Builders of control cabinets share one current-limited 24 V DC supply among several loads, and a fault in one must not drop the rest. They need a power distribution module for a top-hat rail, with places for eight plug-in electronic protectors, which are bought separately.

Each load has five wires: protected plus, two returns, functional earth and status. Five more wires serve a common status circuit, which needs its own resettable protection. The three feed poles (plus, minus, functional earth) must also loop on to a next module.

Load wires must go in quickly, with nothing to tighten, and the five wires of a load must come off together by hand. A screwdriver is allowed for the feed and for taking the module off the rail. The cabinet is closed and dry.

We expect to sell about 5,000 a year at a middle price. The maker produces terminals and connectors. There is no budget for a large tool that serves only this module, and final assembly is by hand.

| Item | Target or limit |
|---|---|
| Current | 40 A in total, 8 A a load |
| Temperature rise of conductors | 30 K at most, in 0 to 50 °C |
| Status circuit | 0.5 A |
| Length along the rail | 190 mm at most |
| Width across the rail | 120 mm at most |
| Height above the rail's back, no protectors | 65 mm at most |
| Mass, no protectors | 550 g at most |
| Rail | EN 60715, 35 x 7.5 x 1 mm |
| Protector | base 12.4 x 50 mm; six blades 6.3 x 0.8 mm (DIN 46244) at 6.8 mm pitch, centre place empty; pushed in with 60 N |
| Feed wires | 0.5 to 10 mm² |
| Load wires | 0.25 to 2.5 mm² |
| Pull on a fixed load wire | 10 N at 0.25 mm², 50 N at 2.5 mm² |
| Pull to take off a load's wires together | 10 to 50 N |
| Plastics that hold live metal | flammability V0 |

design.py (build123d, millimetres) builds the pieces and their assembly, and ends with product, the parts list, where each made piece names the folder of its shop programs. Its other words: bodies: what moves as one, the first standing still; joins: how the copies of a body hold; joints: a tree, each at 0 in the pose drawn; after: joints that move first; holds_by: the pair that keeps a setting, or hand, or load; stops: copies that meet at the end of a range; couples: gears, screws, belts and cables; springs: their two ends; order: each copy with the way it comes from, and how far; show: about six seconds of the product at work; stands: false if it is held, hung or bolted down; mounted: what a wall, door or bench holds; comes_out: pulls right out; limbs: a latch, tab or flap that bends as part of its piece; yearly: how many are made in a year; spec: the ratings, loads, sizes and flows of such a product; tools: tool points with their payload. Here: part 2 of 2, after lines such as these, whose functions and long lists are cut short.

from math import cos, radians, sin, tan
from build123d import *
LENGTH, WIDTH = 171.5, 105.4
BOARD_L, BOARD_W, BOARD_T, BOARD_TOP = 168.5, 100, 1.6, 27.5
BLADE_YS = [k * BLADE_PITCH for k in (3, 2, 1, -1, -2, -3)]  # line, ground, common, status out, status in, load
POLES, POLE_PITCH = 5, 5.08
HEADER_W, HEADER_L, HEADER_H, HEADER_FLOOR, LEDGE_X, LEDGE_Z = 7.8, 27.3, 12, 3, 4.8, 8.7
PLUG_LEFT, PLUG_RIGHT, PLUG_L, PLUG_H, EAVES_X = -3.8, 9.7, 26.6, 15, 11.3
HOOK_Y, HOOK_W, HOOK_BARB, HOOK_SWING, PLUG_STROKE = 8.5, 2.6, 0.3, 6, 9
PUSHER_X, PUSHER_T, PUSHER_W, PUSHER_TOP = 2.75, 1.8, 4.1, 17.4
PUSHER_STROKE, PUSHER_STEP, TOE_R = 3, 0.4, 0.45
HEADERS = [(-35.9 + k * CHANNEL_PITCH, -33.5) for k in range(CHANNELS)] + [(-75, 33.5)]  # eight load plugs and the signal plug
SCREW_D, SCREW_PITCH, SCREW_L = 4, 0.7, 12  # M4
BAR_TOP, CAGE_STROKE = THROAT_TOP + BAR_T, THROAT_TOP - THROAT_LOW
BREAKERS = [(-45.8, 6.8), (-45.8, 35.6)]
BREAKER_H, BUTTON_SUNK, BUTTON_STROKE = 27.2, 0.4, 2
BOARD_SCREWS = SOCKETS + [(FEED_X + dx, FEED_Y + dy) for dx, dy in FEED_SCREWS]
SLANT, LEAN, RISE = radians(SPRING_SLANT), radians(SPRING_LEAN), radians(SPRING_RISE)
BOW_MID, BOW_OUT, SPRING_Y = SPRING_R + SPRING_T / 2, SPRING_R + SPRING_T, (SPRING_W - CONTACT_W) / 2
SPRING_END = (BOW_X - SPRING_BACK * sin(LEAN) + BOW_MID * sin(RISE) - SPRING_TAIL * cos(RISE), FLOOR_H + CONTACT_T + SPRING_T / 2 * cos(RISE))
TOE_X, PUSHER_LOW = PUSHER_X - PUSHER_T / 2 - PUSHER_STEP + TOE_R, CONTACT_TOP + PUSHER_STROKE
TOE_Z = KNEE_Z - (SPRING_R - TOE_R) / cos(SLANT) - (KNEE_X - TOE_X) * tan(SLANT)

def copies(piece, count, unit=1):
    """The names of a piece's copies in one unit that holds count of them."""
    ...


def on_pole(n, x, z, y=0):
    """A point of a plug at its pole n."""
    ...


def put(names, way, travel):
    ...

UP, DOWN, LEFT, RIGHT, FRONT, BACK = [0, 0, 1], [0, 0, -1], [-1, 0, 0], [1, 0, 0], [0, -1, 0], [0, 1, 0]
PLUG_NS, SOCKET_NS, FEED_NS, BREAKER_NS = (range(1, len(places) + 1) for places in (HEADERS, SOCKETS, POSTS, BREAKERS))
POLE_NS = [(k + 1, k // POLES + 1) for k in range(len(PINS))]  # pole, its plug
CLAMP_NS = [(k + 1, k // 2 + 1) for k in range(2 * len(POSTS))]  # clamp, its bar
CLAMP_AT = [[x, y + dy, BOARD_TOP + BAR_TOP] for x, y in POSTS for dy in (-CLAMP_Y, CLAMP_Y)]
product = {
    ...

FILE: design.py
    "joints": [
        *[{"name": f"plug {p}", "type": "slide", "on": "carrier", "moves": f"plug {p}", "at": [*HEADERS[p - 1], BOARD_TOP + HEADER_H], "axis": UP,
           "range": [0, PLUG_STROKE], "comes_out": True, "after": {f"hooks {p}": HOOK_SWING},
           "holds_by": [f"Plug contact-{POLES * p}", f"Header pin-{POLES * p}"]} for p in PLUG_NS],
        *[{"name": f"pusher {n}", "type": "slide", "on": f"plug {p}", "moves": f"pusher {n}", "axis": DOWN, "range": [0, PUSHER_STROKE],
           "at": on_pole(n, PUSHER_X, PLUG_H)} for n, p in POLE_NS],
        *[{"name": f"screw {n}", "type": "hinge", "on": "carrier", "moves": f"screw {n}", "at": CLAMP_AT[n - 1], "axis": DOWN,
           "range": [0, 360 * CAGE_STROKE / SCREW_PITCH]} for n, _ in CLAMP_NS],
        *[{"name": f"cage {n}", "type": "slide", "on": "carrier", "moves": f"cage {n}", "at": CLAMP_AT[n - 1], "axis": UP, "range": [0, CAGE_STROKE]} for n, _ in CLAMP_NS],
        *[{"name": f"reset {n}", "type": "slide", "on": "carrier", "moves": f"button {n}", "at": [*BREAKERS[n - 1], BOARD_TOP + BREAKER_H], "axis": DOWN,
           "range": [0, BUTTON_STROKE]} for n in BREAKER_NS]],
    "stops": [
        *[{"joint": f"pusher {n}", "at": at, "between": [f"Pusher-{n}", stop]} for n, p in POLE_NS for at, stop in ((0, f"Plug cover-{p}"), (PUSHER_STROKE, f"Plug contact-{n}"))],
        *[{"joint": f"plug {p}", "at": 0, "between": [f"Plug body-{p}", f"Header-{p}"]} for p in PLUG_NS],
        *[{"joint": f"cage {n}", "at": at, "between": [f"Clamp cage-{n}", f"Feed bar-{b}"]} for n, b in CLAMP_NS for at in (0, CAGE_STROKE)]],
    "couples": [{"follows": f"cage {n}", "drive": f"screw {n}", "ratio": SCREW_PITCH / 360, "between": [f"Clamp cage-{n}", f"Clamp screw-{n}"]} for n, _ in CLAMP_NS],
    "springs": [{"copy": f"Clamp spring-{n}", "from": [f"plug {p}", on_pole(n, *SPRING_END, SPRING_Y)],
                 "to": [f"pusher {n}", on_pole(n, TOE_X + TOE_R * sin(SLANT), TOE_Z - TOE_R * cos(SLANT), SPRING_Y)]} for n, p in POLE_NS],
    "limbs": [{"name": f"hooks {p}", "of": f"Plug body-{p}", "box": [[LEDGE_X - 1, -PLUG_L / 2, -5], [LEDGE_X + 2, PLUG_L / 2, -0.1]],
               "at": on_pole(POLES * p - 2, LEDGE_X + 1.1, 0), "axis": [0, -1, 0], "range": [0, HOOK_SWING]} for p in PLUG_NS],
    "order": [
        *[{"group": f"socket {s}", "steps": [{"put": [f"Socket body-{s}"]}, put(copies("Socket contact", len(BLADE_YS), s), DOWN, 22)]} for s in SOCKET_NS],
        *[{"group": f"header {p}", "steps": [{"put": [f"Header-{p}"]}, put(copies("Header pin", POLES, p), UP, 18)]} for p in PLUG_NS],
        *[{"group": f"contact {n}", "steps": [{"put": [f"Plug contact-{n}"]}, put([f"Clamp spring-{n}"], FRONT, 5)]} for n, _ in POLE_NS],
        *[{"group": f"cover {p}", "steps": [{"put": [f"Plug cover-{p}"]}, put(copies("Pusher", POLES, p), DOWN, 18)]} for p in PLUG_NS],  # it lies upside down
        *[{"group": f"plug {p}", "steps": [
            {"put": [f"Plug body-{p}"]}, *[put([f"@contact {n}"], UP, 22) for n, plug in POLE_NS if plug == p],
            put([f"@cover {p}"], UP, 20), put([f"Marking strip-{p}"], UP, 5)]} for p in PLUG_NS],
        *[{"group": f"clamp {n}", "steps": [{"put": [f"Clamp cage-{n}"]}, put([f"Clamp screw-{n}"], UP, 6)]} for n, _ in CLAMP_NS],
        {"group": "feed", "steps": [
            {"put": ["Feed body-1"]}, *[put([f"@clamp {n}"], DOWN, 28) for n, _ in CLAMP_NS], put(copies("Feed bar", 3), BACK, 32), put(copies("Solder post", 3), DOWN, 15)]},
        {"group": "board", "steps": [  # soldered once the screws are tight
            {"put": ["Board-1"]}, *[put([f"Breaker-{n}", f"Breaker button-{n}"], UP, 35) for n in BREAKER_NS],
            *[put([f"@header {p}"], UP, 35) for p in PLUG_NS], *[put([f"@socket {s}"], UP, 35) for s in SOCKET_NS], put(["@feed"], UP, 35),
            put(copies("Board screw", len(BOARD_SCREWS)), DOWN, 12)]},
        {"put": ["Carrier profile-1"]}, put(["Rail foot-2"], LEFT, 90), put(["Rail foot-1"], LEFT, 10), put(["Rail foot-3"], RIGHT, 10),
        put(["End cap-1"], LEFT, 12), put(copies("Cap screw", 2, 1), LEFT, 18), put(["@board"], RIGHT, 175),
        put(["End cap-2"], RIGHT, 12), put(copies("Cap screw", 2, 2), RIGHT, 18), *[put([f"@plug {p}"], UP, 30) for p in PLUG_NS]],
    "show": [
        {"move": {f"screw {n}": 1800 for n in (1, 3, 5)}, "seconds": 1.5},
        {"move": {"hooks 8": HOOK_SWING}, "seconds": 0.2}, {"move": {"plug 8": PLUG_STROKE}, "seconds": 0.8},
        *[{"move": {f"pusher {n}": depth for n, p in POLE_NS if p == 8}, "seconds": 0.5} for depth in (PUSHER_STROKE, 0)],
        {"move": {"plug 8": 0}, "seconds": 0.8}, {"move": {"hooks 8": 0}, "seconds": 0.2}, {"light": True, "seconds": 0.8},
        {"move": {"reset 1": BUTTON_STROKE}, "seconds": 0.4}, {"move": {"reset 1": 0}, "light": False, "seconds": 0.4}],
    "stands": False, "mounted": copies("Rail foot", 3),
    "spec": {"mates": [[foot, "DIN foot"] for foot in copies("Rail foot", 3)], "size": [LENGTH, 107.4, None],
             "volts": 24, "amps": 40, "hz": 0, "ka": 0.1, "watts_lost": 4, "cooling": "AN", "ip": "IP00", "grams": 455,  # fault current and loss are estimates
             "swap": {"pull": UP, "grip": "Plug cover-8", "release": "hooks 8", "live": False, "tools": False},
             "work": [{"drive": "screw 1", "by": "hand", "out": "cage 1", "travel": CAGE_STROKE}],
             "loads": [{"joint": "screw 1", "newton_metres": 1.5}, {"on": "Socket body-4", "newtons": 60, "way": DOWN}]},
}
